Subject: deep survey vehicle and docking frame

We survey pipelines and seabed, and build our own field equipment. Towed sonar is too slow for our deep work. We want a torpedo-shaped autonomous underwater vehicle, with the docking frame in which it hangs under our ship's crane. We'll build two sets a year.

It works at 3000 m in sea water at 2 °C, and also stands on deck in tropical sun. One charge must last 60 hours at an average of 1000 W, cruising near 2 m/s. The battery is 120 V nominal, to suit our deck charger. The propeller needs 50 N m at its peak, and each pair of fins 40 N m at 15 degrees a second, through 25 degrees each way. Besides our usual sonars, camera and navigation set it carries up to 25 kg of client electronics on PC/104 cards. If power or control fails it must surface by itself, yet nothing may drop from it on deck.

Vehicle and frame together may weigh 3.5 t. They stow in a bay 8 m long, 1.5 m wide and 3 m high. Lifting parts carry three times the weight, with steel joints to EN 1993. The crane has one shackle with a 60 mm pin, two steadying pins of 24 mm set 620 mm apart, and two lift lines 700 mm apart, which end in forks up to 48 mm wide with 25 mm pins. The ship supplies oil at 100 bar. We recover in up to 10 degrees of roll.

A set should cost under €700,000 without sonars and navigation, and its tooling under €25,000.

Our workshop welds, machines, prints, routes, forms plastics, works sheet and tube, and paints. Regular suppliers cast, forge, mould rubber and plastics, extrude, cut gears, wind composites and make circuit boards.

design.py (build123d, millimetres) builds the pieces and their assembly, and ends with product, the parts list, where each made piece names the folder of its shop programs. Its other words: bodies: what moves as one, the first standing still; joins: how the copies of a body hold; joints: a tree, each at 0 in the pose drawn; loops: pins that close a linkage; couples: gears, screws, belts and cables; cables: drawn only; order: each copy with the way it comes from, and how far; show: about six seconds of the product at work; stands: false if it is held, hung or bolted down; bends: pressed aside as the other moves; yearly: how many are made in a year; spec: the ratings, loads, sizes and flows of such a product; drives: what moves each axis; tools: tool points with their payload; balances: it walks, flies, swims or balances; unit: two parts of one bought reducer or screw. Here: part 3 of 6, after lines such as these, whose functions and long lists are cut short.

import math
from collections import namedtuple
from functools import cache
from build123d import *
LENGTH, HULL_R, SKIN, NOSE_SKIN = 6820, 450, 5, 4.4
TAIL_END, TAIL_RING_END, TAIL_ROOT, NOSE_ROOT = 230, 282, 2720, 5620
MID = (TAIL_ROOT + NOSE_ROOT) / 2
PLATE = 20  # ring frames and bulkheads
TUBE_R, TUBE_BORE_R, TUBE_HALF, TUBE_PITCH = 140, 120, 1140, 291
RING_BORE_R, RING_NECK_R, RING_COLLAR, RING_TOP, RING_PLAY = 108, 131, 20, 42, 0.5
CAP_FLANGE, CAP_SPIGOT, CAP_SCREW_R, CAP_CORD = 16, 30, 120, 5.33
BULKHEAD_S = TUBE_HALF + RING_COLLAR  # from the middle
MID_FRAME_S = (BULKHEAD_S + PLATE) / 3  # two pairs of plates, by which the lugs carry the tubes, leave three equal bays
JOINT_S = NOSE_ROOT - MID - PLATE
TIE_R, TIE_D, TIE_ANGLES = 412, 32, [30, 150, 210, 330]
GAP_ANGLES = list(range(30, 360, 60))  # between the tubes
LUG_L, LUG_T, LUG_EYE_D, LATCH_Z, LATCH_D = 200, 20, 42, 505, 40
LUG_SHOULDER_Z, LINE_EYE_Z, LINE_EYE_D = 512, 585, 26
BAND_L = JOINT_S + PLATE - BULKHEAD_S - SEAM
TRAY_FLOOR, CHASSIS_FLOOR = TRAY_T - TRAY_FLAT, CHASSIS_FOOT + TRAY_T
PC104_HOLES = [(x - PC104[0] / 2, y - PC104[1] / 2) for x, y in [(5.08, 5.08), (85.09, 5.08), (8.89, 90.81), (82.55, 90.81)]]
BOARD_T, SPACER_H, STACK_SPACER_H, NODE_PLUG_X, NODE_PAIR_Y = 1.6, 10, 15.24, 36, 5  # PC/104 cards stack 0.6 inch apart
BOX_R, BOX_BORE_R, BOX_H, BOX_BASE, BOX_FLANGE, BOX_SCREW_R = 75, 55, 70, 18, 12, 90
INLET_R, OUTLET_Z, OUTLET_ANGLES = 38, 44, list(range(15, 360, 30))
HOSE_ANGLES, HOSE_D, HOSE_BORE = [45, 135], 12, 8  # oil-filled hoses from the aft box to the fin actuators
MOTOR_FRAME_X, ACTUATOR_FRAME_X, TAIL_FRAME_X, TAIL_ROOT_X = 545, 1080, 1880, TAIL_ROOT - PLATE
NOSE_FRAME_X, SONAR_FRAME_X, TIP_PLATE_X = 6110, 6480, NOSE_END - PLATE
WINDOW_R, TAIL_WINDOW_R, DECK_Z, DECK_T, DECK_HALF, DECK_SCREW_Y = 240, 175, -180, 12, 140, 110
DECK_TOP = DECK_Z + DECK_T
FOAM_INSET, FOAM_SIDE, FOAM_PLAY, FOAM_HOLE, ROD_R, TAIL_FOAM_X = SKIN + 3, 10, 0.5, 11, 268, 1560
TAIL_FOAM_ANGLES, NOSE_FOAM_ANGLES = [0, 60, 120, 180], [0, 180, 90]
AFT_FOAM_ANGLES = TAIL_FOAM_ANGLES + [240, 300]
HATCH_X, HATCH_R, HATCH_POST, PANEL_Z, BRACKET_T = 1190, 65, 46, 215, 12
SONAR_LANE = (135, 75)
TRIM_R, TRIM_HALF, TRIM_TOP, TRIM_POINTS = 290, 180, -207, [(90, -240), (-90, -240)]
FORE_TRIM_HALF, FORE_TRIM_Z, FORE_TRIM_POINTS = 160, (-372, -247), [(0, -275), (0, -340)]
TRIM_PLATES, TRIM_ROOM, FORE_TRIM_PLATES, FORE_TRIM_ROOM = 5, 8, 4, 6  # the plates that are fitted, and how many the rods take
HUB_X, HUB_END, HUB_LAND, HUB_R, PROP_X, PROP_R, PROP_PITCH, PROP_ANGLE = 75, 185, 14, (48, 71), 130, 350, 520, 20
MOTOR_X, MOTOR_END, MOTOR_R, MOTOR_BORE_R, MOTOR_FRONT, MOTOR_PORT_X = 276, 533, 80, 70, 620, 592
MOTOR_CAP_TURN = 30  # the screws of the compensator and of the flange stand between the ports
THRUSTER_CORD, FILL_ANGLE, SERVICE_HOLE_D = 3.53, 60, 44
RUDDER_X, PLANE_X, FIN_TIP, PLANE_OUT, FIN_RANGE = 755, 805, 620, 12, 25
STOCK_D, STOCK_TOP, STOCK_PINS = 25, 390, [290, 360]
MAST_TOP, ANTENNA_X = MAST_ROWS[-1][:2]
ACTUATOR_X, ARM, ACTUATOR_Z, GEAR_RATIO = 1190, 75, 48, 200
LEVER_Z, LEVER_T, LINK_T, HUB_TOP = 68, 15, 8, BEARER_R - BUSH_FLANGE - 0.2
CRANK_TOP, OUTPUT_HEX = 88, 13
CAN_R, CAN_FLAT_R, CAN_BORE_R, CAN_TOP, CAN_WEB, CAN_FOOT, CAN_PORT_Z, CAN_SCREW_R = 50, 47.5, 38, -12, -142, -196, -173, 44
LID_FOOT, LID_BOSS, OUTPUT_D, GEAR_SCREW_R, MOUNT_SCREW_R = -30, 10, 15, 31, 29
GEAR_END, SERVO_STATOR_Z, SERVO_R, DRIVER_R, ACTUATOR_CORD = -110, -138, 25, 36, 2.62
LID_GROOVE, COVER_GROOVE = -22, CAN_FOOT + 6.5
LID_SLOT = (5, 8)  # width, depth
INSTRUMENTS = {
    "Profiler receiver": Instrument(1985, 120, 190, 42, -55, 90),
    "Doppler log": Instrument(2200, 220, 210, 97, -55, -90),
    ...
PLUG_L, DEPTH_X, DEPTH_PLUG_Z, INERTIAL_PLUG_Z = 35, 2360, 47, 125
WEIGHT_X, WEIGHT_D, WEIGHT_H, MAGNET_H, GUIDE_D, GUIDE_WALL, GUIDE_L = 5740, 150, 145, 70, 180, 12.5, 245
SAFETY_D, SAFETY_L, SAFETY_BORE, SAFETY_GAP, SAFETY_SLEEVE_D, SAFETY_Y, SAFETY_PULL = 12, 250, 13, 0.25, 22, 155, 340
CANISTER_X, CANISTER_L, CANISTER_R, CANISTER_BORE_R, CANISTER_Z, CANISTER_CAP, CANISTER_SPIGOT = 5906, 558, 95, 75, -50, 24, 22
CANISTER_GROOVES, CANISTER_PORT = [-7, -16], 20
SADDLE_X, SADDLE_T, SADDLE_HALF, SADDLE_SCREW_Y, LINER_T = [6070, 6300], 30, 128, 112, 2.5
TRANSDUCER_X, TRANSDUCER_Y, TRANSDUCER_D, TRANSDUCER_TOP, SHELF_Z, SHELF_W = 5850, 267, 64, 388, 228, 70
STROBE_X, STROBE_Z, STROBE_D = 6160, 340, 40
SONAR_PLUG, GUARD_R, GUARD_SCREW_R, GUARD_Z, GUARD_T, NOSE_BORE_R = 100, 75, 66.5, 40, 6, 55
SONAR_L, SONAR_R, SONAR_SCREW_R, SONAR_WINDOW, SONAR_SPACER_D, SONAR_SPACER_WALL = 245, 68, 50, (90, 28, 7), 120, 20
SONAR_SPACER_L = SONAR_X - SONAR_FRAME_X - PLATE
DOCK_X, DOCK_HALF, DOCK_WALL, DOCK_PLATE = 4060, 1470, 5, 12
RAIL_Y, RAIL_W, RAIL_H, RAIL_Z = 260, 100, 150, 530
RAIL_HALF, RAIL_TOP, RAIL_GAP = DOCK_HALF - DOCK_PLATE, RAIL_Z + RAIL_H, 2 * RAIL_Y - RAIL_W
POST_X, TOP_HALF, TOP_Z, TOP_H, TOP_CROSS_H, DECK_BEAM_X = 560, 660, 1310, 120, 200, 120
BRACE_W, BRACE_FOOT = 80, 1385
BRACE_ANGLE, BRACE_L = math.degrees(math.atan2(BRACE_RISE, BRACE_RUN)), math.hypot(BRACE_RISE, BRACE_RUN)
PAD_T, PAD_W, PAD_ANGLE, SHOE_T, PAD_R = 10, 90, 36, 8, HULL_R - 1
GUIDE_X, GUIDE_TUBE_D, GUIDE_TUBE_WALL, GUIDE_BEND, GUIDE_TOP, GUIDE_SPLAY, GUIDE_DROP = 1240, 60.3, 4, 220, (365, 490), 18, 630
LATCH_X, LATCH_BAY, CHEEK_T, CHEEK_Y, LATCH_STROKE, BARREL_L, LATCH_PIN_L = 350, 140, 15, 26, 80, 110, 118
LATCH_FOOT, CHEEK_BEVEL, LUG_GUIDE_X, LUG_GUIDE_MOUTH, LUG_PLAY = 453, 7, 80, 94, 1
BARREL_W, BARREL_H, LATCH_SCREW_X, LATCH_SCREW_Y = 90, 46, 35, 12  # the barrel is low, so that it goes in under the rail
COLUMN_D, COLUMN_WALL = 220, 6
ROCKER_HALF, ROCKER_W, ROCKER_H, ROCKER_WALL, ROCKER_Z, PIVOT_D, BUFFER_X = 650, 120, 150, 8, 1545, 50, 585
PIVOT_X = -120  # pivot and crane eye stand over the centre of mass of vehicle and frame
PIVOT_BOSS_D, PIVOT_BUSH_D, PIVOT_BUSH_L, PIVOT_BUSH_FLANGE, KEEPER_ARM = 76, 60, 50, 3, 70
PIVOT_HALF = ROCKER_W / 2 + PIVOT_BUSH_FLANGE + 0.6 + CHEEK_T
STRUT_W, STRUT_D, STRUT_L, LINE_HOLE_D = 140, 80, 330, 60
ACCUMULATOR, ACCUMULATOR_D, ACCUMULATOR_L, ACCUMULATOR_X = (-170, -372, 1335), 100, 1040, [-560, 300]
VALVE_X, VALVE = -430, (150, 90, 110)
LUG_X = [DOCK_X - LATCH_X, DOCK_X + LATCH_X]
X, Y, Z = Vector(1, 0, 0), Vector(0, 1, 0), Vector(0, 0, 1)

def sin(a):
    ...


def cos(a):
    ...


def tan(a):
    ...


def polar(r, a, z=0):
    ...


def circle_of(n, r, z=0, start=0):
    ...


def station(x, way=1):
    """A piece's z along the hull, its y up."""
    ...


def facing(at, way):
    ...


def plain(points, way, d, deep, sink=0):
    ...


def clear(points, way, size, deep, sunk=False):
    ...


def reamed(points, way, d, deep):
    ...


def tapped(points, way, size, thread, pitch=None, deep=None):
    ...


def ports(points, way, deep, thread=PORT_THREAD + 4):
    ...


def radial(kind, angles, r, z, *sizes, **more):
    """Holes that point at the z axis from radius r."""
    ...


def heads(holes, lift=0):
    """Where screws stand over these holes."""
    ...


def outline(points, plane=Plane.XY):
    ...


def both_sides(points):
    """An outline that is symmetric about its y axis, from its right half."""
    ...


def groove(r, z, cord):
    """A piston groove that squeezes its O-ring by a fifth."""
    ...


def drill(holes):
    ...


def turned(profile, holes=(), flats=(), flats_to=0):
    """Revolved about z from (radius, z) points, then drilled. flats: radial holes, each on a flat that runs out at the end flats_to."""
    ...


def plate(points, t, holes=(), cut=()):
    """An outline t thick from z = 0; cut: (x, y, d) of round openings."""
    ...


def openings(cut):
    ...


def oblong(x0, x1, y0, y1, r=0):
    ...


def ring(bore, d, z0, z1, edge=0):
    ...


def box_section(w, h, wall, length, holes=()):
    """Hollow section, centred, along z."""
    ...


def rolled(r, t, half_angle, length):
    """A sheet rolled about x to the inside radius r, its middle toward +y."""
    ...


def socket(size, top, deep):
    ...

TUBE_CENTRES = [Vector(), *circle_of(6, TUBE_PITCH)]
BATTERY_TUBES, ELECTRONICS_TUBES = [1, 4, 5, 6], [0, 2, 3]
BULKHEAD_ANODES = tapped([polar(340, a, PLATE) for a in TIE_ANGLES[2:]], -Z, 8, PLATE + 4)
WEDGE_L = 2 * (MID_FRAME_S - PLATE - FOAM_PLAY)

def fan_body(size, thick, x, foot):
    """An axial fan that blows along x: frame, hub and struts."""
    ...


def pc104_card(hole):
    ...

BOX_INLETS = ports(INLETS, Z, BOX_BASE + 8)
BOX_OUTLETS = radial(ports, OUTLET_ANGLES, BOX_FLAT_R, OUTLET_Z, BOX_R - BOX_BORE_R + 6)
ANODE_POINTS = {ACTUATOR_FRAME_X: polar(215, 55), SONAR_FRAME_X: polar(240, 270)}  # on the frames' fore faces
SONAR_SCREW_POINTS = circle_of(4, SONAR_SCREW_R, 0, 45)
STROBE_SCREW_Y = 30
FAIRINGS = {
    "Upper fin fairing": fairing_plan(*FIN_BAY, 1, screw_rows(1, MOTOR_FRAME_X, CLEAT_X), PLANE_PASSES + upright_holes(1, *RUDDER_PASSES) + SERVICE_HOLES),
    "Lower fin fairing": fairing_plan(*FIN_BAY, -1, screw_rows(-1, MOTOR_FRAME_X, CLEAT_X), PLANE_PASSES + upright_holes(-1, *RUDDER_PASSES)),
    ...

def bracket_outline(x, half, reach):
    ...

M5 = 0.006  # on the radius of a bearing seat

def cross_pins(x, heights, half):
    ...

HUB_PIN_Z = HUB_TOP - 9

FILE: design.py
def stock_profile(out):
    return [(0, -STOCK_TOP - out), (STOCK_D / 2 - 0.02, -STOCK_TOP - out, 1), (STOCK_D / 2 - 0.02, STOCK_TOP + out, 1), (0, STOCK_TOP + out)]


def stock_holes(out):
    return cross_pins(0, [s * (z + out) for z in STOCK_PINS for s in (1, -1)], STOCK_D / 2) + reamed([(STOCK_D / 2, 0, s * HUB_PIN_Z) for s in (1, -1)], -X, 6, STOCK_D + 2)


def make_rudder_stock():
    return turned(stock_profile(0), stock_holes(0))


def make_plane_stock():
    return turned(stock_profile(PLANE_OUT), stock_holes(PLANE_OUT))


STOCK_HUB_R = 21
HUB_PIN_HOLE = reamed([(STOCK_HUB_R, 0, HUB_PIN_Z)], -X, 6, 2 * STOCK_HUB_R + 2)
COLLAR = [(STOCK_D / 2, HUB_TOP - 18, 0.5), (STOCK_HUB_R, HUB_TOP - 18, 0.5), (STOCK_HUB_R, HUB_TOP, 0.5), (STOCK_D / 2, HUB_TOP, 0.5)]


def make_stock_collar():
    return turned(COLLAR, HUB_PIN_HOLE)


LEVER_TOP = LEVER_Z + LEVER_T
CRANK_HUB_R, LEVER_TIP_R, CRANK_SCREW_Z, CRANK_HEX = 17, 11, (LEVER_Z + CRANK_TOP) / 2, OUTPUT_HEX + 0.04
LEVER_PIN_HOLE = tapped([(0, ARM, LEVER_TOP)], -Z, 6, LEVER_T + 2)
TILLER_HOLES = reamed([(0, 0, HUB_TOP)], -Z, STOCK_D, HUB_TOP - LEVER_Z + 2) + LEVER_PIN_HOLE + HUB_PIN_HOLE
CRANK_HOLES = plain([(0, 0, CRANK_TOP)], -Z, OUTPUT_HEX - 0.2, CRANK_TOP - LEVER_Z + 2) + LEVER_PIN_HOLE + tapped([(0, -CRANK_HUB_R, CRANK_SCREW_Z)], Y, 6, 14, deep=17)


def lever_outline(hub_r):
    lean = math.degrees(math.asin((hub_r - LEVER_TIP_R) / ARM))
    tip = Y * ARM
    with BuildSketch(Plane.XY.offset(LEVER_Z)) as lever:
        with BuildLine():
            ThreePointArc(polar(hub_r, 180 - lean), polar(hub_r, 270), polar(hub_r, lean))
            Line(polar(hub_r, lean), tip + polar(LEVER_TIP_R, lean))
            ThreePointArc(tip + polar(LEVER_TIP_R, lean), tip + polar(LEVER_TIP_R, 90), tip + polar(LEVER_TIP_R, 180 - lean))
            Line(tip + polar(LEVER_TIP_R, 180 - lean), polar(hub_r, 180 - lean))
        make_face()
    return lever.sketch


def make_tiller():
    with BuildPart() as part:
        extrude(lever_outline(STOCK_HUB_R), amount=LEVER_T, dir=Z)
        add(ring(0, 2 * STOCK_HUB_R, LEVER_TOP, HUB_TOP))
        drill(TILLER_HOLES)
    return part.part


def make_crank():
    """A hexagon drives it, with 100 MPa on its flats at the peak torque; a set screw takes up the play."""
    with BuildPart() as part:
        extrude(lever_outline(CRANK_HUB_R), amount=LEVER_T, dir=Z)
        add(ring(0, 2 * CRANK_HUB_R, LEVER_TOP, CRANK_TOP))
        drill(CRANK_HOLES)
        with BuildSketch():
            RegularPolygon(CRANK_HEX / 2, 6, major_radius=False)
        extrude(amount=CRANK_TOP, mode=Mode.SUBTRACT)
    return part.part


def link_holes(stock_x):
    return reamed([(x, 0, LINK_T) for x in (0, ACTUATOR_X - stock_x)], -Z, 10, LINK_T + 2)


def link(stock_x):
    with BuildPart() as part:
        with BuildSketch():
            with Locations(((ACTUATOR_X - stock_x) / 2, 0)):
                SlotCenterToCenter(ACTUATOR_X - stock_x, 22)
        extrude(amount=LINK_T)
        drill(link_holes(stock_x))
    return part.part


def make_rudder_link():
    return link(RUDDER_X)


def make_plane_link():
    return link(PLANE_X)


def make_link_bush():
    return turned([(4.02, 0), (7.5, 0), (7.5, 1), (5.025, 1), (5.025, 9.8), (4.02, 9.8)])


def make_shoulder_screw():
    with BuildPart() as part:
        revolve(outline([(0, -11), (3, -11, 0.5), (3, 0), (3.99, 0), (3.99, 10), (6.5, 10), (6.5, 15.5, 0.5), (0, 15.5)], Plane.XZ), Axis.Z)
        socket(4, 15.5, 3)
    return part.part


# ================================================================ fin actuator: z = 0 under its bracket
MOUNT_HOLES = clear(circle_of(4, MOUNT_SCREW_R, BRACKET_T, 45), -Z, 6, BRACKET_T + 1)
STOP_PINS = [polar(48, 270 + s * 52.7) for s in (1, -1)]  # hard stops at 30 degrees
ACTUATOR_BRACKET_HOLES = MOUNT_HOLES + reamed([p + Z * BRACKET_T for p in STOP_PINS], -Z, 10, BRACKET_T + 2)


def make_actuator_bracket():
    return plate(bracket_outline(ACTUATOR_X, 52, 55), BRACKET_T, ACTUATOR_BRACKET_HOLES, [(0, 0, 40.4)])


CAN_SEAT_R = CAN_BORE_R - 0.03
OUTPUT_BEARING_Z, ENCODER_R = -18, 22
ACTUATOR_LID = [
    (ENCODER_R, LID_FOOT, 0.5), (CAN_SEAT_R, LID_FOOT, 1), *groove(CAN_SEAT_R, LID_GROOVE, ACTUATOR_CORD), (CAN_SEAT_R, CAN_TOP), (CAN_R, CAN_TOP, 0.5), (CAN_R, 0, 0.5), (20, 0), (20, LID_BOSS, 1),
    (10, LID_BOSS), (10, LID_BOSS - 2), (13, LID_BOSS - 2), (13, OUTPUT_BEARING_Z + 9, 0.8), (16, OUTPUT_BEARING_Z + 9), (16, OUTPUT_BEARING_Z, 0.5), (ENCODER_R, OUTPUT_BEARING_Z),
]  # fmt: skip
LID_SCREW_HOLES = clear(circle_of(4, CAN_SCREW_R), -Z, 4, 1 - CAN_TOP, True)
GEAR_SCREW_POINTS = circle_of(4, GEAR_SCREW_R, LID_FOOT, 45)
ACTUATOR_LID_HOLES = LID_SCREW_HOLES + tapped(circle_of(4, MOUNT_SCREW_R, 0, 45), -Z, 6, 10) + tapped(GEAR_SCREW_POINTS, Z, 4, 8)
LID_SLOT_R = (ENCODER_R - 4, 31)


def make_actuator_lid():
    with BuildPart() as part:
        add(turned(ACTUATOR_LID, ACTUATOR_LID_HOLES))
        with BuildSketch(Plane.XY.offset(LID_FOOT)):
            with Locations((0, sum(LID_SLOT_R) / 2)):
                SlotCenterToCenter(LID_SLOT_R[1] - LID_SLOT_R[0], LID_SLOT[0], rotation=90)
        extrude(amount=LID_SLOT[1], mode=Mode.SUBTRACT)
    return part.part


ACTUATOR_CAN = [
    (CAN_BORE_R, CAN_FOOT, 1), (CAN_R, CAN_FOOT, 0.5), (CAN_R, CAN_TOP, 0.5), (CAN_BORE_R, CAN_TOP, 1), (CAN_BORE_R, GEAR_END - 2), (SERVO_R, GEAR_END - 2, 0.8), (SERVO_R, SERVO_STATOR_Z),
    (SERVO_R - 3, SERVO_STATOR_Z), (SERVO_R - 3, CAN_WEB), (CAN_BORE_R, CAN_WEB),
]  # fmt: skip
DRIVER_POINTS = circle_of(3, 31, CAN_WEB, 30)
CAN_PORT = radial(ports, [0], CAN_FLAT_R, CAN_PORT_Z, 18, 14)
WEB_HOLE_R = 31.5
ACTUATOR_CAN_HOLES = tapped(circle_of(4, CAN_SCREW_R, CAN_TOP), -Z, 4, 10) + tapped(circle_of(4, CAN_SCREW_R, CAN_FOOT, 45), Z, 4, 12) + tapped(DRIVER_POINTS, Z, 3, 7) + plain([(0, WEB_HOLE_R, CAN_WEB)], Z, 7, GEAR_END - CAN_WEB) + CAN_PORT


def make_actuator_can():
    return turned(ACTUATOR_CAN, ACTUATOR_CAN_HOLES, CAN_PORT, CAN_FOOT)


COVER_FOOT = CAN_FOOT - 10
ACTUATOR_COVER = [(0, COVER_FOOT), (CAN_R, COVER_FOOT, 1), (CAN_R, CAN_FOOT, 0.5), (CAN_SEAT_R, CAN_FOOT), *groove(CAN_SEAT_R, COVER_GROOVE, ACTUATOR_CORD), (CAN_SEAT_R, CAN_FOOT + 12, 1), (0, CAN_FOOT + 12)]
COVER_SCREW_HOLES = clear(circle_of(4, CAN_SCREW_R, COVER_FOOT, 45), Z, 4, 11)
FILL_PORT = ports([(0, 0, COVER_FOOT)], Z, 23, 14)
ACTUATOR_COVER_HOLES = COVER_SCREW_HOLES + FILL_PORT


def make_actuator_cover():
    return turned(ACTUATOR_COVER, ACTUATOR_COVER_HOLES)


GEAR_HOLES = clear([p - Z * 6 for p in GEAR_SCREW_POINTS], Z, 4, 7)
OUTPUT_TOP = CRANK_TOP - ACTUATOR_Z


def make_gearbox():
    with BuildPart() as part:
        extrude(outline(oblong(-26.5, 26.5, -26.5, 26.5, 5), Plane.XY.offset(LID_FOOT)), amount=-6)
        add(ring(0, 52, GEAR_END, LID_FOOT))
        drill(GEAR_HOLES)
        add(ring(0, 8.2, GEAR_END, LID_FOOT - 40), mode=Mode.SUBTRACT)
        add(ring(0, OUTPUT_D + 0.2, LID_FOOT - 40, LID_FOOT), mode=Mode.SUBTRACT)
    return part.part


def make_gearbox_output():
    r, foot = OUTPUT_D / 2, LID_FOOT - 39.8
    seat = [(r, OUTPUT_BEARING_Z - 1), (r + M5, OUTPUT_BEARING_Z), (r + M5, OUTPUT_BEARING_Z + 9), (r, OUTPUT_BEARING_Z + 10)]
    with BuildPart() as part:
        add(turned([(0, foot), (r, foot), *seat, (r, OUTPUT_TOP, 0.8), (0, OUTPUT_TOP)]))
        with BuildSketch(Plane.XY.offset(LEVER_Z - ACTUATOR_Z)):
            Circle(OUTPUT_D)
            RegularPolygon(OUTPUT_HEX / 2, 6, major_radius=False, mode=Mode.SUBTRACT)
        extrude(amount=OUTPUT_TOP, mode=Mode.SUBTRACT)
    return part.part


def make_gearbox_input():
    return ring(0, 8, SERVO_STATOR_Z + 1, LID_FOOT - 40.3)


def make_servo_stator():
    return ring(27, 2 * SERVO_R - 0.06, SERVO_STATOR_Z, SERVO_STATOR_Z + 24, 0.8)


def make_servo_rotor():
    return ring(8.04, 26, SERVO_STATOR_Z + 3, SERVO_STATOR_Z + 21)


def make_encoder_head():
    return ring(26, 2 * ENCODER_R - 0.1, OUTPUT_BEARING_Z - 5, OUTPUT_BEARING_Z, 0.6)


def make_encoder_ring():
    return ring(OUTPUT_D + 0.04, 25, OUTPUT_BEARING_Z - 6, OUTPUT_BEARING_Z - 1)


def make_lip_seal():
    return turned([(OUTPUT_D / 2 - 0.3, 4), (9, 0), (13, 0), (13, 7), (11.5, 7), (11.5, 2), (10, 2), (9.5, 6.5), (8.2, 6.5)])


DRIVER_HOLES = [(p.X, -p.Y) for p in DRIVER_POINTS]  # the board hangs parts down
DRIVER_PASSES = [(0, -WEB_HOLE_R + 2, 7), (0, 8 - SERVO_R, 7)]
DRIVER_PLUGS = {"supply": (15, 0), "motor": (-19, -6), "encoder": (13, -19), "hall": (-13, -21)}


def make_fin_driver():
    with BuildPart() as part:
        with BuildSketch():
            Circle(DRIVER_R)
            openings([(x, y, 3.2) for x, y in DRIVER_HOLES] + DRIVER_PASSES)
        extrude(amount=BOARD_T)
    return part.part


# ================================================================ decks and payload
def instrument_points(name, z):
    plan = INSTRUMENTS[name]
    return [p + X * plan.x for p in circle_of(4, plan.screw_r, z, 45)]


def deck_holes(points, size):
    return clear([(p[0], p[1], DECK_T) for p in map(tuple, points)], -Z, size, DECK_T + 1)


def deck_feet(*frames):
    return deck_holes([(x + PLATE / 2, s * DECK_SCREW_Y) for x in frames for s in (1, -1)], 8)


TAIL_INSTRUMENTS, NOSE_INSTRUMENTS = list(INSTRUMENTS)[:3], list(INSTRUMENTS)[3:]
INSTRUMENT_SCREWS = {name: deck_holes(instrument_points(name, 0), 8) for name in INSTRUMENTS}
TAIL_DECK_FEET, NOSE_DECK_FEET = deck_feet(TAIL_FRAME_X, TAIL_ROOT_X), deck_feet(NOSE_ROOT, NOSE_FRAME_X)
DEPTH_SCREW_HOLES = clear([(DEPTH_X, s * 18, 0) for s in (1, -1)], Z, 6, DECK_T + 1)
GUIDE_SCREW_R = GUIDE_D / 2 - GUIDE_WALL / 2
GUIDE_SCREW_HOLES = deck_holes([p + X * WEIGHT_X for p in circle_of(4, GUIDE_SCREW_R, 0, 45)], 6)
MAGNET_SCREW_HOLES = deck_holes([p + X * WEIGHT_X for p in circle_of(4, 36, 0, 45)], 8)
TAIL_DECK_HOLES = TAIL_DECK_FEET + DEPTH_SCREW_HOLES + [h for name in TAIL_INSTRUMENTS for h in INSTRUMENT_SCREWS[name]]
SADDLE_TAPS = tapped([(x, s * SADDLE_SCREW_Y, DECK_T) for x in SADDLE_X for s in (1, -1)], -Z, 8, DECK_T + 3)
NOSE_DECK_HOLES = NOSE_DECK_FEET + GUIDE_SCREW_HOLES + MAGNET_SCREW_HOLES + SADDLE_TAPS + [h for name in NOSE_INSTRUMENTS for h in INSTRUMENT_SCREWS[name]]


def make_tail_deck():
    return plate(oblong(TAIL_FRAME_X, TAIL_ROOT, -DECK_HALF, DECK_HALF, 6), DECK_T, TAIL_DECK_HOLES)


def make_nose_deck():
    return plate(oblong(NOSE_ROOT, SONAR_FRAME_X + PLATE, -DECK_HALF, DECK_HALF, 6), DECK_T, NOSE_DECK_HOLES, [(WEIGHT_X, 0, 24)])


def plug(r, z, angle):
    with Locations(facing(polar(r + PLUG_L / 2 - 3, angle, z), polar(1, angle))):
        Cylinder(10, PLUG_L + 6)


def instrument_holes(name):
    return tapped(circle_of(4, INSTRUMENTS[name].screw_r, 0, 45), -Z, 8, 20)


def make_instrument(name):
    """A housing that hangs under a deck, with its face looking down."""
    plan = INSTRUMENTS[name]
    r, head = plan.d / 2, -0.7 * plan.h
    with BuildPart() as part:
        revolve(outline([(0, -plan.h), (r, -plan.h, -r / 5), (r, head), (r - 4, head), (r - 4, -25), (r, -25), (r, 0, 2), (0, 0)], Plane.XZ), Axis.Z)
        plug(r - 2, plan.plug_z, plan.plug_angle)
        if name == "Doppler log":
            for a in range(45, 360, 90):
                with Locations(facing(polar(55, a, 12 - plan.h), polar(sin(25), a, -cos(25)))):
                    Cylinder(34, 36)
        drill(instrument_holes(name))
    return part.part


INERTIAL_R, INERTIAL_FLANGE = 85, 12
INERTIAL_HOLES = clear(circle_of(4, INSTRUMENTS["Doppler log"].screw_r, INERTIAL_FLANGE, 45), -Z, 8, INERTIAL_FLANGE + 1)


def make_inertial_unit():
    with BuildPart() as part:
        revolve(outline([(0, 0), (110, 0), (110, INERTIAL_FLANGE, 1), (INERTIAL_R, INERTIAL_FLANGE), (INERTIAL_R, 200, -25), (0, 200)], Plane.XZ), Axis.Z)
        plug(INERTIAL_R, INERTIAL_PLUG_Z, -90)
        drill(INERTIAL_HOLES)
    return part.part


DEPTH_SENSOR_HOLES = tapped([(0, h.at.Y, 0) for h in DEPTH_SCREW_HOLES], Z, 6, 15)


def make_depth_sensor():
    with BuildPart() as part:
        revolve(outline([(0, 0), (30, 0), (30, 130, 4), (12, 130), (12, 160, 2), (0, 160)], Plane.XZ), Axis.Z)
        plug(30, DEPTH_PLUG_Z, 0)
        drill(DEPTH_SENSOR_HOLES)
    return part.part


SHELF_TOP, SHELF_X0 = SHELF_Z + BRACKET_T, NOSE_ROOT + PLATE
TRANSDUCER_FOOT = 8
TRANSDUCER_HOLES = clear([(s * 38, s * 20, TRANSDUCER_FOOT) for s in (1, -1)], -Z, 6, TRANSDUCER_FOOT + 1)
SHELF_HOLES = tapped([(TRANSDUCER_X + h.at.X, h.at.Y, BRACKET_T) for h in TRANSDUCER_HOLES], -Z, 6, BRACKET_T + 2)


def make_shelf():
    return plate(oblong(SHELF_X0, NOSE_FRAME_X, -SHELF_W / 2, SHELF_W / 2), BRACKET_T, SHELF_HOLES, [(NOSE_ROOT + OUTLET_Z, 0, 26)])


def make_transducer():
    r, top = TRANSDUCER_D / 2, TRANSDUCER_TOP - SHELF_TOP
    with BuildPart() as part:
        revolve(outline([(0, 0), (r, 0), (r, top, -26), (0, top)], Plane.XZ), Axis.Z)
        extrude(outline(oblong(-46, 46, -28, 28, 8)), amount=TRANSDUCER_FOOT)
        plug(r, TRANSDUCER_Y - SHELF_TOP, 180)
        drill(TRANSDUCER_HOLES)
    return part.part


STROBE_BACK = NOSE_FRAME_X + PLATE - STROBE_X
STROBE_HOLES = clear([(STROBE_BACK + 8, s * STROBE_SCREW_Y, 0) for s in (1, -1)], -X, 6, 9)


def make_strobe():
    r = STROBE_D / 2
    with BuildPart() as part:
        revolve(outline([(0, -30), (r, -30), (r, 68), (14, 68), (14, 95, -12), (0, 95)], Plane.XZ), Axis.Z)
        extrude(outline(both_sides([(42, STROBE_BACK), (42, STROBE_BACK + 8), (12, STROBE_BACK + 8), (12, 0)]), Plane((0, 0, 0), -Y, Z)), amount=12, both=True)
        drill(STROBE_HOLES)
    return part.part


SONAR_HOLES = tapped(SONAR_SCREW_POINTS, Z, 8, 20)
SONAR_SPACER_HOLES = clear(SONAR_SCREW_POINTS, Z, 8, SONAR_SPACER_L + 1)


def make_forward_sonar():
    """Its arrays lie behind a strip of window, which stands between the guard's bars and sees 65 degrees to each side."""
    wide, high, proud = SONAR_WINDOW
    face = SONAR_L - proud
    with BuildPart() as part:
        revolve(outline([(0, 0), (SONAR_R, 0, 2), (SONAR_R, 170, 8), (50, 170), (50, face, -2), (0, face)], Plane.XZ), Axis.Z)
        with BuildSketch(Plane.XY.offset(face)):
            RectangleRounded(wide, high, 4)
        extrude(amount=proud)
        plug(SONAR_R, SONAR_PLUG, SONAR_LANE[1])
        drill(SONAR_HOLES)
    return part.part


def make_sonar_spacer():
    """Sets the sonar forward, through the tip plate and the nose cap."""
    return turned(oblong(SONAR_SPACER_D / 2 - SONAR_SPACER_WALL, SONAR_SPACER_D / 2, 0, SONAR_SPACER_L), SONAR_SPACER_HOLES)


# A safety pin crosses the guide under the weight, whenever the vehicle is on deck or over a boat. A lanyard pulls it once the vehicle hangs outboard with its magnet on,
# and the boat's crew puts it back before the lift. Without current the weight sinks 0.75 onto it, and the magnet lifts it back.
SAFETY_Z = -MAGNET_H - WEIGHT_H - SAFETY_GAP - SAFETY_D / 2
SAFETY_SLEEVE_L = SAFETY_Y - GUIDE_D / 2 + GUIDE_WALL
SAFETY_HOLES = [h for angle, d in ((90, SAFETY_SLEEVE_D), (270, SAFETY_BORE)) for h in radial(plain, [angle], GUIDE_D / 2, SAFETY_Z, d, GUIDE_WALL + 2)]
WEIGHT_GUIDE_HOLES = tapped(circle_of(4, GUIDE_SCREW_R, 0, 45), -Z, 6, 15) + SAFETY_HOLES
MAGNET_HOLES = tapped(circle_of(4, 36, 0, 45), -Z, 8, 20)
MAGNET_PLUG = DECK_T + 2
DROP_WEIGHT = [(0, -WEIGHT_H), (WEIGHT_D / 2, -WEIGHT_H, 4), (WEIGHT_D / 2, 0, 4), (0, 0)]


def make_weight_guide():
    return turned(oblong(GUIDE_D / 2 - GUIDE_WALL, GUIDE_D / 2, -GUIDE_L, 0), WEIGHT_GUIDE_HOLES)


def make_pin_sleeve():
    """Leads the safety pin from the skin to the guide."""
    return ring(SAFETY_BORE, SAFETY_SLEEVE_D, -SAFETY_SLEEVE_L, 0)

def make_safety_pin():
    """A sprung ball snaps out behind the guide's far wall; it is drawn pressed in"""
    r, ball, head = SAFETY_D / 2, 2.5, 26
    tip = -SAFETY_L - SAFETY_D
    with BuildPart() as part:
        revolve(outline([(0, tip), (r, tip, 2), (r, 0), (9, 0), (9, head, 1), (0, head)], Plane.XZ), Axis.Z)
        with Locations((r + 0.3 - ball, 0, -SAFETY_L - ball)):
            Sphere(ball)
        with Locations(Plane.XZ * Pos(0, head + 10)):
            Torus(16, 2)
    return part.part


def make_release_magnet():
    return turned([(0, -MAGNET_H), (50, -MAGNET_H, 1), (50, 0, 1), (10, 0), (10, MAGNET_PLUG), (0, MAGNET_PLUG)], MAGNET_HOLES)


def make_drop_weight():
    """It is turned all over, and has 2.5 of room all round in its guide for sand and rust."""
    return turned(DROP_WEIGHT)


CANISTER_TUBE_L, CANISTER_SCREW_R, CANISTER_SEAT_R = CANISTER_L - 2 * CANISTER_CAP, 85, CANISTER_BORE_R - 0.04
CANISTER_TUBE = [
    (CANISTER_BORE_R, 0, 1.5), (CANISTER_R, 0, 0.5), (CANISTER_R, CANISTER_TUBE_L, 0.5), (CANISTER_BORE_R, CANISTER_TUBE_L, 1.5), (CANISTER_BORE_R, CANISTER_TUBE_L - 26), (CANISTER_BORE_R - 2, CANISTER_TUBE_L - 30),
    (CANISTER_BORE_R - 2, 30), (CANISTER_BORE_R, 26),
]  # fmt: skip
CANISTER_TUBE_HOLES = [h for z, way in ((0, Z), (CANISTER_TUBE_L, -Z)) for h in tapped(circle_of(4, CANISTER_SCREW_R, z, 45), way, 6, 13)]
CANISTER_END = [(0, -CANISTER_SPIGOT), (CANISTER_SEAT_R, -CANISTER_SPIGOT, 1), *(p for z in CANISTER_GROOVES[::-1] for p in groove(CANISTER_SEAT_R, z, THRUSTER_CORD)), (CANISTER_SEAT_R, 0), (CANISTER_R, 0, 0.5), (CANISTER_R, CANISTER_CAP, 1.5), (0, CANISTER_CAP)]
CANISTER_SCREW_HOLES = clear(circle_of(4, CANISTER_SCREW_R, CANISTER_CAP, 45), -Z, 6, CANISTER_CAP + 1, True)
CANISTER_PORT_HOLE = ports([(0, CANISTER_PORT, CANISTER_CAP)], -Z, CANISTER_CAP + CANISTER_SPIGOT + 1)
CARD_FAN_SIZE, CARD_FAN_T, CARD_FAN_X, CARD_FAN_FOOT, CARD_PROBE_Y, CARD_PROBE_H = 60, 15, 55, 2, 64, 6
CARD_FAN_HOLES = clear([(CARD_FAN_X - 3, s * 36, CARD_FAN_FOOT) for s in (1, -1)], -Z, 3, CARD_FAN_FOOT + 1)
CANISTER_END_HOLES = CANISTER_SCREW_HOLES + CANISTER_PORT_HOLE + tapped([(x, -y, -CANISTER_SPIGOT) for x, y in PC104_HOLES + [(h.at.X, h.at.Y) for h in CARD_FAN_HOLES]], Z, 3, 7)


def make_canister_tube():
    return turned(CANISTER_TUBE, CANISTER_TUBE_HOLES)


def make_canister_end():
    return turned(CANISTER_END, CANISTER_END_HOLES)


def make_computer_card():
    """A finned heat sink, and the bus connector whose pins go into the socket of the card below."""
    with BuildPart() as part:
        add(pc104_card(3.2))
        with Locations((0, 4, BOARD_T)):
            Box(62, 58, 2, align=(Align.CENTER, Align.CENTER, Align.MIN))
            with GridLocations(0, 8, 1, 8):
                Box(62, 2, 9, align=(Align.CENTER, Align.CENTER, Align.MIN))
        with Locations((0, -34, BOARD_T)):
            Box(70, 10, 11, align=(Align.CENTER, Align.CENTER, Align.MIN))
            Box(68, 8, STACK_SPACER_H - 11 + BOARD_T, align=(Align.CENTER, Align.CENTER, Align.MAX))
    return part.part


def make_canister_fan():
    """Blows between the cards and round the wall: 70 W then warm the cards by 30 K."""
    fan, x = fan_body(CARD_FAN_SIZE, CARD_FAN_T, CARD_FAN_X, CARD_FAN_FOOT), CARD_FAN_X - CARD_FAN_T / 2
    with BuildPart() as part:
        extrude(outline(oblong(x, x + 10, -40, 40)), amount=CARD_FAN_FOOT)
        add(fan)
        drill(CARD_FAN_HOLES)
    return part.part


def make_canister_probe():
    return plate(oblong(-10, 10, CARD_PROBE_Y - 6, CARD_PROBE_Y + 6, 2), CARD_PROBE_H)


# A clamp shuts on its saddle when the liners are squeezed by a sixth. Its screws come out under the deck clear of all instruments.
SADDLE_FOOT, CLAMP_EAR, CLAMP_BORE_R = DECK_TOP - CANISTER_Z, 50, CANISTER_R + LINER_T
SADDLE_HOLES = clear([(s * SADDLE_SCREW_Y, 0, SADDLE_T / 2) for s in (1, -1)], -Y, 8, 1 - SADDLE_FOOT)
CLAMP_HOLES = clear([(s * SADDLE_SCREW_Y, CLAMP_EAR, SADDLE_T / 2) for s in (1, -1)], -Y, 8, CLAMP_EAR + 1)


def make_canister_saddle():
    return plate(oblong(-SADDLE_HALF, SADDLE_HALF, SADDLE_FOOT, 0, 4), SADDLE_T, SADDLE_HOLES, [(0, 0, 2 * CLAMP_BORE_R)])


def make_canister_clamp():
    return plate(both_sides([(SADDLE_HALF, 0), (SADDLE_HALF, CLAMP_EAR, -4), (98, CLAMP_EAR, -10), (55, 116, -60)]), SADDLE_T, CLAMP_HOLES, [(0, 0, 2 * CLAMP_BORE_R)])


LINER_ANGLE = 80


def make_clamp_liner():
    return rolled(CANISTER_R - 0.5, LINER_T + 0.5, LINER_ANGLE, SADDLE_T)


# ================================================================ docking frame: x from its middle
def make_rail():
    return box_section(RAIL_W, RAIL_H, DOCK_WALL, 2 * RAIL_HALF)


def make_cross_member():
    return box_section(RAIL_W, RAIL_H, DOCK_WALL, RAIL_GAP)


POST_L = TOP_Z - TOP_H - RAIL_TOP


def make_post():
    return box_section(RAIL_W, RAIL_W, DOCK_WALL, POST_L)


def make_top_rail():
    return box_section(RAIL_W, TOP_H, DOCK_WALL, 2 * TOP_HALF)


def make_top_cross_member():
    return box_section(RAIL_W, TOP_CROSS_H, DOCK_WALL, RAIL_GAP)


def make_deck_beam():
    return box_section(RAIL_W, TOP_H, DOCK_WALL, RAIL_GAP)


BRACE_MITRES = (-BRACE_ANGLE, 90 - BRACE_ANGLE)


def make_brace():
    """Along z from the top rail's end plate down to the rail."""
    ends = [(s * BRACE_W, z + s * BRACE_W * tan(mitre)) for z, mitre, sides in zip((-BRACE_L / 2, BRACE_L / 2), BRACE_MITRES, ((-1, 1), (1, -1))) for s in sides]
    with BuildPart() as part:
        add(box_section(BRACE_W, BRACE_W, DOCK_WALL, 2 * BRACE_L))
        extrude(outline(ends, Plane.XZ), amount=BRACE_W, both=True, mode=Mode.INTERSECT)
    return part.part


def make_top_end_plate():
    half = RAIL_Y + RAIL_W / 2
    return plate(both_sides([(half, TOP_Z), (half, TOP_Z - TOP_H - 10, -8), (RAIL_GAP / 2 - 30, TOP_Z - TOP_CROSS_H - 20, -20)]), DOCK_PLATE)


DOCK_DECK_TOP = TOP_Z + DOCK_PLATE
DOCK_DECK_HOLES = tapped([(s * BUFFER_X, 0, DOCK_PLATE) for s in (1, -1)], -Z, 12, DOCK_PLATE + 4)


def make_dock_deck():
    with BuildPart() as part:
        with BuildSketch():
            RectangleRounded(2 * TOP_HALF - 20, 2 * RAIL_Y + 60, 15)
            with Locations((-LATCH_X, 0), (LATCH_X, 0)):
                RectangleRounded(140, 360, 30, mode=Mode.SUBTRACT)
        extrude(amount=DOCK_PLATE)
        drill(DOCK_DECK_HOLES)
    return part.part


SHOE_R = PAD_R + PAD_T


def make_saddle_plate():
    half = RAIL_Y + RAIL_W / 2 + 10
    return plate(both_sides([(half, RAIL_TOP + 10, -10), (half, 390, -20), (half - 65, 380)]), DOCK_PLATE, cut=[(0, 0, 2 * (SHOE_R + SHOE_T))])


def make_saddle_shoe():
    return rolled(SHOE_R, SHOE_T, PAD_ANGLE, PAD_W)


def make_saddle_pad():
    return rolled(PAD_R, PAD_T, PAD_ANGLE - 1, PAD_W)


def splay(down, out=0):
    """(y, z) on the port guide's leg, down from its top and out from its centre line."""
    return GUIDE_TOP[0] + down * sin(GUIDE_SPLAY) + out * cos(GUIDE_SPLAY), GUIDE_TOP[1] - down * cos(GUIDE_SPLAY) + out * sin(GUIDE_SPLAY)


def make_guide():
    """A U of tube in its own plane: x along the hull, y up the legs from the low bar."""
    with BuildPart() as part:
        with BuildLine() as path:
            FilletPolyline((-GUIDE_X, GUIDE_DROP), (-GUIDE_X, 0), (GUIDE_X, 0), (GUIDE_X, GUIDE_DROP), radius=GUIDE_BEND)
        with BuildSketch(Plane((-GUIDE_X, GUIDE_DROP, 0), X, -Y)):
            Circle(GUIDE_TUBE_D / 2)
            Circle(GUIDE_TUBE_D / 2 - GUIDE_TUBE_WALL, mode=Mode.SUBTRACT)
        sweep(path=path.line)
    return part.part


def make_horn():
    """A bulkhead between the rails, which reaches under them and down the guides' legs."""
    r, inner, outer = GUIDE_TUBE_D / 2, RAIL_GAP / 2, RAIL_Y + RAIL_W / 2
    half = [(120, RAIL_TOP + 130, -20), (inner, RAIL_TOP + 20), (inner, RAIL_Z), (outer, RAIL_Z), (outer, RAIL_TOP - 30), (outer + 25, RAIL_TOP - 30), splay(0, r + 12), splay(0, -r), splay(230, -r), splay(230, -r - 30)]
    return plate(both_sides(half), DOCK_PLATE, cut=[(0, 0, 2 * HULL_R + 40)])


def make_stay():
    outer, r = RAIL_Y + RAIL_W / 2, GUIDE_TUBE_D / 2
    edge = [(outer, RAIL_TOP - 50), (outer, RAIL_Z - 10), splay(120, -r), splay(GUIDE_DROP - 8, -r - 6), splay(GUIDE_DROP - 8, r + 6), splay(-60, r + 6), (outer + 20, RAIL_TOP - 50)]
    return plate(edge, DOCK_PLATE, cut=[(*splay(GUIDE_DROP), GUIDE_TUBE_D + 0.1)])


def make_column():
    # The ship's lift lines, which run down through struts, rocker, columns and latches to the lugs' upper eyes, are not drawn
    return ring(COLUMN_D - 2 * COLUMN_WALL, COLUMN_D, RAIL_TOP, TOP_Z)


def latch_screw_points(z):
    return [Vector(s * LATCH_SCREW_X, t * LATCH_SCREW_Y, z) for s in (1, -1) for t in (1, -1)]


# Under the bore stand 31.75 of steel, where EN 1993-1-8 asks 29.9 for 31 kN, and the threads lie beside it, off the load's path: the cheek then sees 130 MPa of 355.
CHEEK_HOLES = plain([(0, LATCH_Z, CHEEK_T)], -Z, LATCH_D + 0.5, CHEEK_T + 1) + tapped([p + Y * LATCH_Z for p in latch_screw_points(CHEEK_T)], -Z, 6, CHEEK_T + 2)


def make_latch_cheek():
    """The slot between two cheeks passes a lug with a fork up to 48 wide on it; their bevels lead it in from 23 to either side."""
    with BuildPart() as part:
        add(plate(oblong(-LATCH_BAY / 2, LATCH_BAY / 2, LATCH_FOOT, RAIL_TOP - 20), CHEEK_T, CHEEK_HOLES))
        chamfer(part.edges().filter_by(Axis.X).group_by(Axis.Y)[0].sort_by(Axis.Z)[-1], CHEEK_BEVEL)
    return part.part


def make_lug_guide():
    """Its funnel takes a lug's shoulder from 37 to either side, and so rolls the hull upright."""
    slot, roof = LUG_T / 2 + LUG_PLAY, LUG_SHOULDER_Z + 4
    throat = LATCH_FOOT + (LUG_GUIDE_MOUTH / 2 - slot) / tan(40)
    return plate(both_sides([(90, RAIL_Z), (70, LATCH_FOOT, -8), (LUG_GUIDE_MOUTH / 2, LATCH_FOOT), (slot, throat, -10), (slot, roof, -4)]), CHEEK_T)


BARREL_SECTION = oblong(-BARREL_W / 2, BARREL_W / 2, -BARREL_H / 2, BARREL_H / 2)
BARREL_BORE = [h._replace(sink=LATCH_D + 2) for h in reamed([(0, 0, 0)], Z, LATCH_D + 0.1, BARREL_L + 2)]
BARREL_SCREW_HOLES = clear(latch_screw_points(BARREL_L), -Z, 6, BARREL_L + 1)
LATCH_LEAD = 8
LATCH_TIP = -2 * (CHEEK_Y + CHEEK_T) - LATCH_LEAD  # z = 0 on the cheek's outer face
LATCH_TAIL, CYLINDER_L = LATCH_TIP + LATCH_PIN_L, 190
LATCH_PIN = [(0, LATCH_TIP), (LATCH_D / 2, LATCH_TIP, LATCH_LEAD), (LATCH_D / 2, LATCH_TAIL, 1), (0, LATCH_TAIL)]
LATCH_PIN_HOLES = tapped([(0, 0, LATCH_TAIL)], -Z, 10, 19)
CYLINDER_HOLES = clear(latch_screw_points(BARREL_L + 8), -Z, 6, 9)
ROD_PORT_Z, ROD_PORT_R = BARREL_L + 18, 30


def make_latch_barrel():
    return plate(BARREL_SECTION, BARREL_L, BARREL_BORE + BARREL_SCREW_HOLES)


def make_latch_pin():
    return turned(LATCH_PIN, LATCH_PIN_HOLES)


def make_latch_cylinder():
    """Oil enters at the rod end and draws the pin; the lead of the two end switches leaves at the blind end."""
    z = BARREL_L
    with BuildPart() as part:
        with BuildSketch(Plane.XY.offset(z)):
            RectangleRounded(BARREL_W, BARREL_H, 3)
            Circle(6.05, mode=Mode.SUBTRACT)
        extrude(amount=8)
        add(turned([(6.05, z + 8), (16.5, z + 8), (16.5, z + CYLINDER_L, 2), (0, z + CYLINDER_L), (0, z + 30 + LATCH_STROKE), (12.5, z + 30 + LATCH_STROKE), (12.5, z + 18), (6.05, z + 18)]))
        drill(CYLINDER_HOLES)
        with Locations(facing((ROD_PORT_R, 0, ROD_PORT_Z), X)):
            Cylinder(7, ROD_PORT_R - 14, align=(Align.CENTER, Align.CENTER, Align.MAX))
    return part.part


def make_latch_rod():
    z = BARREL_L
    return turned([(0, LATCH_TAIL - 15), (5, LATCH_TAIL - 15, 0.6), (5, LATCH_TAIL), (6, LATCH_TAIL), (6, z + 18), (12.45, z + 18), (12.45, z + 30), (0, z + 30)])


ROCKER_HOLES = plain([(ROCKER_W / 2, 0, PIVOT_X)], -X, PIVOT_BOSS_D, ROCKER_W + 1) + plain([(0, ROCKER_H / 2, s * LATCH_X) for s in (1, -1)], -Y, LINE_HOLE_D, ROCKER_H + 1)


def make_rocker():
    return box_section(ROCKER_W, ROCKER_H, ROCKER_WALL, 2 * ROCKER_HALF, ROCKER_HOLES)


STRUT_HOLES = plain([(STRUT_W / 2 - 30, STRUT_D / 2, STRUT_L / 2 - 45)], -Y, 25, STRUT_D + 1)


def make_strut():
    """The boom's head is pinned to its top, and so steadies the rocker; a lift line runs down inside it."""
    return box_section(STRUT_W, STRUT_D, DOCK_WALL, STRUT_L, STRUT_HOLES)


PIVOT_BOSS = [(PIVOT_BUSH_D / 2, -ROCKER_W / 2, 1), (PIVOT_BOSS_D / 2, -ROCKER_W / 2, 1), (PIVOT_BOSS_D / 2, ROCKER_W / 2, 1), (PIVOT_BUSH_D / 2, ROCKER_W / 2, 1)]
PIVOT_BUSH_R, PIVOT_BORE_R = PIVOT_BUSH_D / 2 + 0.03, PIVOT_D / 2 + 0.08
PIVOT_BUSH = [(PIVOT_BORE_R, -PIVOT_BUSH_L, 1), (PIVOT_BUSH_R, -PIVOT_BUSH_L, 1), (PIVOT_BUSH_R, 0), (PIVOT_BOSS_D / 2 - 2, 0), (PIVOT_BOSS_D / 2 - 2, PIVOT_BUSH_FLANGE, 0.5), (PIVOT_BORE_R, PIVOT_BUSH_FLANGE, 1)]


def make_pivot_boss():
    return turned(PIVOT_BOSS)


def make_pivot_bush():
    """The pair bears 18 MPa at three times the weight, and is greased through the pin."""
    return turned(PIVOT_BUSH)


ROCKER_TOP, EYE_HALF = ROCKER_Z + ROCKER_H / 2, 130


def make_eye_pad():
    """Leads the eye's pull into the rocker's sides."""
    return plate(oblong(-EYE_HALF - 20, EYE_HALF + 20, 5 - ROCKER_W / 2, ROCKER_W / 2 - 5, 10), PLATE)


def make_crane_eye():
    foot = ROCKER_TOP + PLATE
    return plate(both_sides([(EYE_HALF, foot), (EYE_HALF, foot + 15), (55, foot + 180, -50)]), PLATE, cut=[(0, foot + 100, 62)])


PIVOT_CHEEK_HOLES = plain([(0, ROCKER_Z, CHEEK_T)], -Z, PIVOT_D + 0.5, CHEEK_T + 1) + tapped([(0, ROCKER_Z - KEEPER_ARM, CHEEK_T)], -Z, 10, CHEEK_T + 4)
PIVOT_HEAD = PIVOT_HALF + 12
PIVOT_PIN = [(0, -PIVOT_HALF), (PIVOT_D / 2, -PIVOT_HALF, 2), (PIVOT_D / 2, PIVOT_HALF + 0.5), (35, PIVOT_HALF + 0.5), (35, PIVOT_HEAD, 2), (0, PIVOT_HEAD)]
KEEPER_POINTS = [(13, 0), (-13, 0), (0, KEEPER_ARM)]
KEEPER_HOLES = clear([(*p, DOCK_PLATE) for p in KEEPER_POINTS], -Z, 10, DOCK_PLATE + 1)
NIPPLE_HOLE = tapped([(0, 0, PIVOT_HEAD)], -Z, 10, 11, 1, PIVOT_HEAD + 4)
PIVOT_PIN_HOLES = NIPPLE_HOLE + plain([(PIVOT_D / 2, 0, 0)], -X, 5, PIVOT_D / 2) + tapped([(*p, -PIVOT_HALF) for p in KEEPER_POINTS[:2]], Z, 10, 18)


def make_pivot_cheek():
    return plate(both_sides([(160, DOCK_DECK_TOP), (160, DOCK_DECK_TOP + 40), (65, ROCKER_Z - 70, -40), (65, ROCKER_Z + 65, -60)]), CHEEK_T, PIVOT_CHEEK_HOLES)


def make_pivot_pin():
    return turned(PIVOT_PIN, PIVOT_PIN_HOLES)


def make_pivot_keeper():
    """Two screws hold it to the pin and one to the cheek, so that the pin neither turns nor leaves."""
    return plate(both_sides([(40, -35, -30), (18, KEEPER_ARM + 18, -12)]), DOCK_PLATE, KEEPER_HOLES)


BUFFER_H = ROCKER_Z - ROCKER_H / 2 - DOCK_DECK_TOP


def make_buffer():
    return turned([(0, -DOCK_PLATE), (6, -DOCK_PLATE), (6, 0), (52, 0), (52, 10), (40, BUFFER_H + 3, -20), (0, BUFFER_H + 3)])


ACCUMULATOR_BRACKET_HOLES = tapped([(-ACCUMULATOR[1], ACCUMULATOR[2] + 66, PLATE / 2)], -Y, 10, 19, deep=24)


def make_accumulator_bracket():
    y, z, foot = -ACCUMULATOR[1], ACCUMULATOR[2], DOCK_DECK_TOP
    edge = [(RAIL_Y - 50, foot), (y - 56, foot), (y - 56, z - 66, -10), (y + 66, z - 66, -50), (y + 66, z + 66, -50), (y - 50, z + 66, -30), (RAIL_Y - 50, foot + 20)]
    return plate(edge, PLATE, ACCUMULATOR_BRACKET_HOLES, [(y, z, ACCUMULATOR_D + 0.4)])


def make_accumulator():
    r, half = ACCUMULATOR_D / 2, ACCUMULATOR_L / 2
    return turned([(0, -half), (r, -half, -30), (r, half, -30), (14, half), (14, half + 30), (0, half + 30)])


VALVE_HOLES = clear([(s * 55, 0, VALVE[2]) for s in (1, -1)], -Z, 8, VALVE[2] + 1)
VALVE_PAD_HOLES = tapped([(s * 55, 0, CHEEK_T) for s in (1, -1)], -Z, 8, CHEEK_T + 3)


def make_valve_block():
    return plate(oblong(-VALVE[0] / 2, VALVE[0] / 2, -VALVE[1] / 2, VALVE[1] / 2, 5), VALVE[2], VALVE_HOLES)


def make_valve_pad():
    return plate(oblong(-VALVE[0] / 2, VALVE[0] / 2, -32, 32, 5), CHEEK_T, VALVE_PAD_HOLES)


# ================================================================ where everything stands
STAND = Pos(0, 0, FIN_TIP) * Rot(0, 0, -90) * Pos(-LENGTH / 2, 0, 0)  # the nose points to -y, the lower fin touches the floor
HERE, FLIP, ACROSS = Location(), Rot(180, 0, 0), Plane.XZ.location
WAYS, SIDES = (-1, 1), (1, -1)  # aft and fore; port and starboard


def each(parents, places):
    return [a * b for a in parents for b in places]


def up(*heights):
    return [Pos(0, 0, z) for z in heights]


def spun(angles):
    return [Rot(0, 0, a) for a in angles]


def sunk(holes, deep):
    """Where dowels stand that are driven deep into these holes."""
    return heads(holes, -deep)


def ends(s):
    return [station(MID + way * s, way) for way in WAYS]


TUBE_AXES = [Pos(0, p.X, p.Y) for p in TUBE_CENTRES]
TUBE_ENDS = [axis * end for axis in TUBE_AXES for end in ends(TUBE_HALF)]
CAPS = each(TUBE_ENDS, up(RING_TOP))
SECOND_PORTS = {0: "Drive connector", 4: "Antenna connector"}  # by the cap's number; the other caps have a vacuum plug there
VACUUM_CAPS = [k for k in range(len(CAPS)) if k not in SECOND_PORTS]
BLANK_CAPS = [2 * k + 1 for k in BATTERY_TUBES]  # a battery tube is wired at its aft cap only
WIRED_CAPS = [k for k in range(len(CAPS)) if k not in BLANK_CAPS]
TUBES = each(TUBE_AXES, [station(MID)])
CAP_INSIDE = TUBE_HALF + RING_TOP - CAP_SPIGOT
TRAYS = [axis * Pos(MID - CAP_INSIDE) for axis in TUBE_AXES]
BATTERY_TRAYS, CHASSIS = [TRAYS[k] for k in BATTERY_TUBES], [TRAYS[k] for k in ELECTRONICS_TUBES]
FLOORS = [TRAY_FLOOR if k in BATTERY_TUBES else CHASSIS_FLOOR for k in range(7)]
BLOCKS = [place * Pos(0, 0, floor) for place, floor in zip(TRAYS, FLOORS)]
NODE_Z = CHASSIS_FLOOR + SPACER_H
FOAM_BAYS = [station(MID - WEDGE_L / 2), *ends(MID_FRAME_S + PLATE + FOAM_PLAY)]
BACKBONE = [station(MID), station(MID) * Rot(0, 0, 180)]
JOINT_RINGS = ends(JOINT_S)
BOXES = each(JOINT_RINGS, up(PLATE))
HOSE_PORTS, BLANK_INLETS = [BOX_OUTLETS[OUTLET_ANGLES.index(a)] for a in HOSE_ANGLES], [BOX_INLETS[k] for k in BATTERY_TUBES]  # of the aft box; of the fore box
WET_MATE_PORTS = [[h for h in BOX_INLETS + BOX_OUTLETS if h not in others] for others in (HOSE_PORTS, BLANK_INLETS)]
BANDS = [Pos(MID + way * (BULKHEAD_S + JOINT_S + PLATE) / 2) * Rot(0, 0, turn) * Pos(-BAND_L / 2) for way in WAYS for turn in (0, 180)]
PANELS = [Pos(plan.x0) * (HERE if plan.side > 0 else FLIP) for plan in FAIRINGS.values()]
THRUSTER = station(0)
PROPELLER = THRUSTER * Rot(0, 0, PROP_ANGLE)
COMPENSATORS = each(BOXES, up(BOX_H)) + [THRUSTER * Pos(0, 0, MOTOR_FRONT) * Rot(0, 0, MOTOR_CAP_TURN)]
PAIRS = [HERE, Rot(-90, 0, 0)]  # rudder, planes
STOCKS = [Pos(x) * pair for x, pair in zip((RUDDER_X, PLANE_X), PAIRS)]
BEARERS = each(STOCKS, [HERE, FLIP])
FINS = BEARERS[:2] + each(BEARERS[2:], up(PLANE_OUT))
ACTUATORS = each(PAIRS, [Pos(ACTUATOR_X, 2 * ARM, ACTUATOR_Z)])
CRANKS = each(ACTUATORS, [Pos(0, 0, -ACTUATOR_Z) * Rot(0, 0, 180)])
LINK_PINS = [lever * Pos(0, ARM, LEVER_TOP) for pair in zip(STOCKS, CRANKS) for lever in pair]
ANTENNA_PLATE_AT = FINS[0] * Pos(ANTENNA_X, 0, MAST_TOP)
DECK = Pos(0, 0, DECK_Z)
SHELVES = [Pos(0, s * TRANSDUCER_Y, SHELF_Z) for s in SIDES]
CANISTER = Pos(0, 0, CANISTER_Z)
CANISTER_ENDS = [CANISTER * station(CANISTER_X + CANISTER_CAP, -1), CANISTER * station(CANISTER_X + CANISTER_L - CANISTER_CAP)]
CARD_LEVELS = each([CANISTER_ENDS[0] * Pos(0, 0, -CANISTER_SPIGOT) * FLIP], up(*(k * (STACK_SPACER_H + BOARD_T) for k in range(5))))
CARD_POSTS = [Pos(x, y) for x, y in PC104_HOLES]
SADDLES = [CANISTER * station(x - SADDLE_T / 2) for x in SADDLE_X]
SAFETY = DECK * Plane((WEIGHT_X, SAFETY_Y, SAFETY_Z), X, Y).location
ANODES = [station(x + PLATE) * Pos(p) for x, p in ANODE_POINTS.items()]
ANODES += each(ends(BULKHEAD_S), heads(BULKHEAD_ANODES))
ROD_TAIL = 15
ROD_SEATS = [station(TAIL_FOAM_X, -1) * Pos(polar(ROD_R, 180 - a)) for a in AFT_FOAM_ANGLES] + [station(SONAR_FRAME_X + PLATE) * Pos(polar(ROD_R, a)) for a in NOSE_FOAM_ANGLES]
TRIM_STACK = [station(ACTUATOR_FRAME_X + PLATE * (k + 1)) for k in range(TRIM_ROOM + 1)]
FORE_TRIM_STACK = [station(MID + JOINT_S - PLATE * k, -1) for k in range(FORE_TRIM_ROOM + 1)]
TRIM_POSTS, FORE_TRIM_POSTS = ([Pos(*p) for p in points] for points in (TRIM_POINTS, FORE_TRIM_POINTS))
ROD_ENDS = (ROD_SEATS[:4], ROD_SEATS[4:6], ROD_SEATS[6:9], each(TRIM_STACK[-1:], TRIM_POSTS), each(FORE_TRIM_STACK[-1:], FORE_TRIM_POSTS))
ROD_SEATS += each([TRIM_STACK[TRIM_PLATES]], TRIM_POSTS) + each([FORE_TRIM_STACK[FORE_TRIM_PLATES]], FORE_TRIM_POSTS)
ROD_SPANS = {"Tail rod": TAIL_ROOT_X - TAIL_FOAM_X, "Aft rod": TAIL_FRAME_X - TAIL_FOAM_X, "Nose rod": SONAR_FRAME_X - NOSE_ROOT, "Trim rod": TRIM_ROOM * PLATE, "Fore trim rod": FORE_TRIM_ROOM * PLATE}
RODS = {name: span + 2 * ROD_TAIL for name, span in ROD_SPANS.items()}
PILLARS = each(ends(BULKHEAD_S + PLATE), [Pos(polar(TIE_R, a)) for a in GAP_ANGLES])
DOCK = Pos(DOCK_X)
LATCHES = [Plane((x, CHEEK_Y + CHEEK_T, LATCH_Z), X, Y).location for x in LUG_X]
PIVOT = DOCK * Plane((PIVOT_X, 0, ROCKER_Z), X, -Y).location
KEEPER = PIVOT * Pos(0, 0, -PIVOT_HALF) * FLIP
SADDLE_SHOES = [DOCK * Pos(way * (RAIL_HALF + DOCK_PLATE / 2) - PAD_W / 2) * Rot(90, 0, 0) for way in WAYS]
ACCUMULATOR_BRACKETS = [DOCK * station(x, -1) for x in ACCUMULATOR_X]
VALVE_PADS = [DOCK * Pos(VALVE_X, -RAIL_Y, RAIL_TOP), DOCK * Plane((POST_X, RAIL_Y + RAIL_W / 2, TOP_Z - TOP_H / 2), X, Y).location]
UNITS = {  # three to a chassis: power, control, survey
    "Power switch": ("bus switch unit, 120 V, with 32 A breaker, two-pole drive contactor, branch fuses, 20 A charging fuse and diode, and insulation monitor", 7000),
    "Thruster drive": ("brushless servo drive, 120 V, 15 A continuous, 30 A peak", 5500),
    "Power converter": ("isolated converter, 120 V to 48 V 400 W and 24 V 400 W", 8500),
    "Mission computer": ("rugged computer with Ethernet switch, 24 V 30 W", 6000),
    "Radio unit": ("satellite receiver and radio modem, 24 V 12 W", 4500),
    "Modem unit": ("acoustic modem and transponder electronics, 24 V 40 W", 6500),
    "Multibeam processor": ("multibeam processor, 48 V 70 W", 8000),
    "Sidescan processor": ("sidescan and profiler transceiver, 48 V 80 W", 9000),
    "Data logger": ("data and video logger, 24 V 25 W", 5000),
}
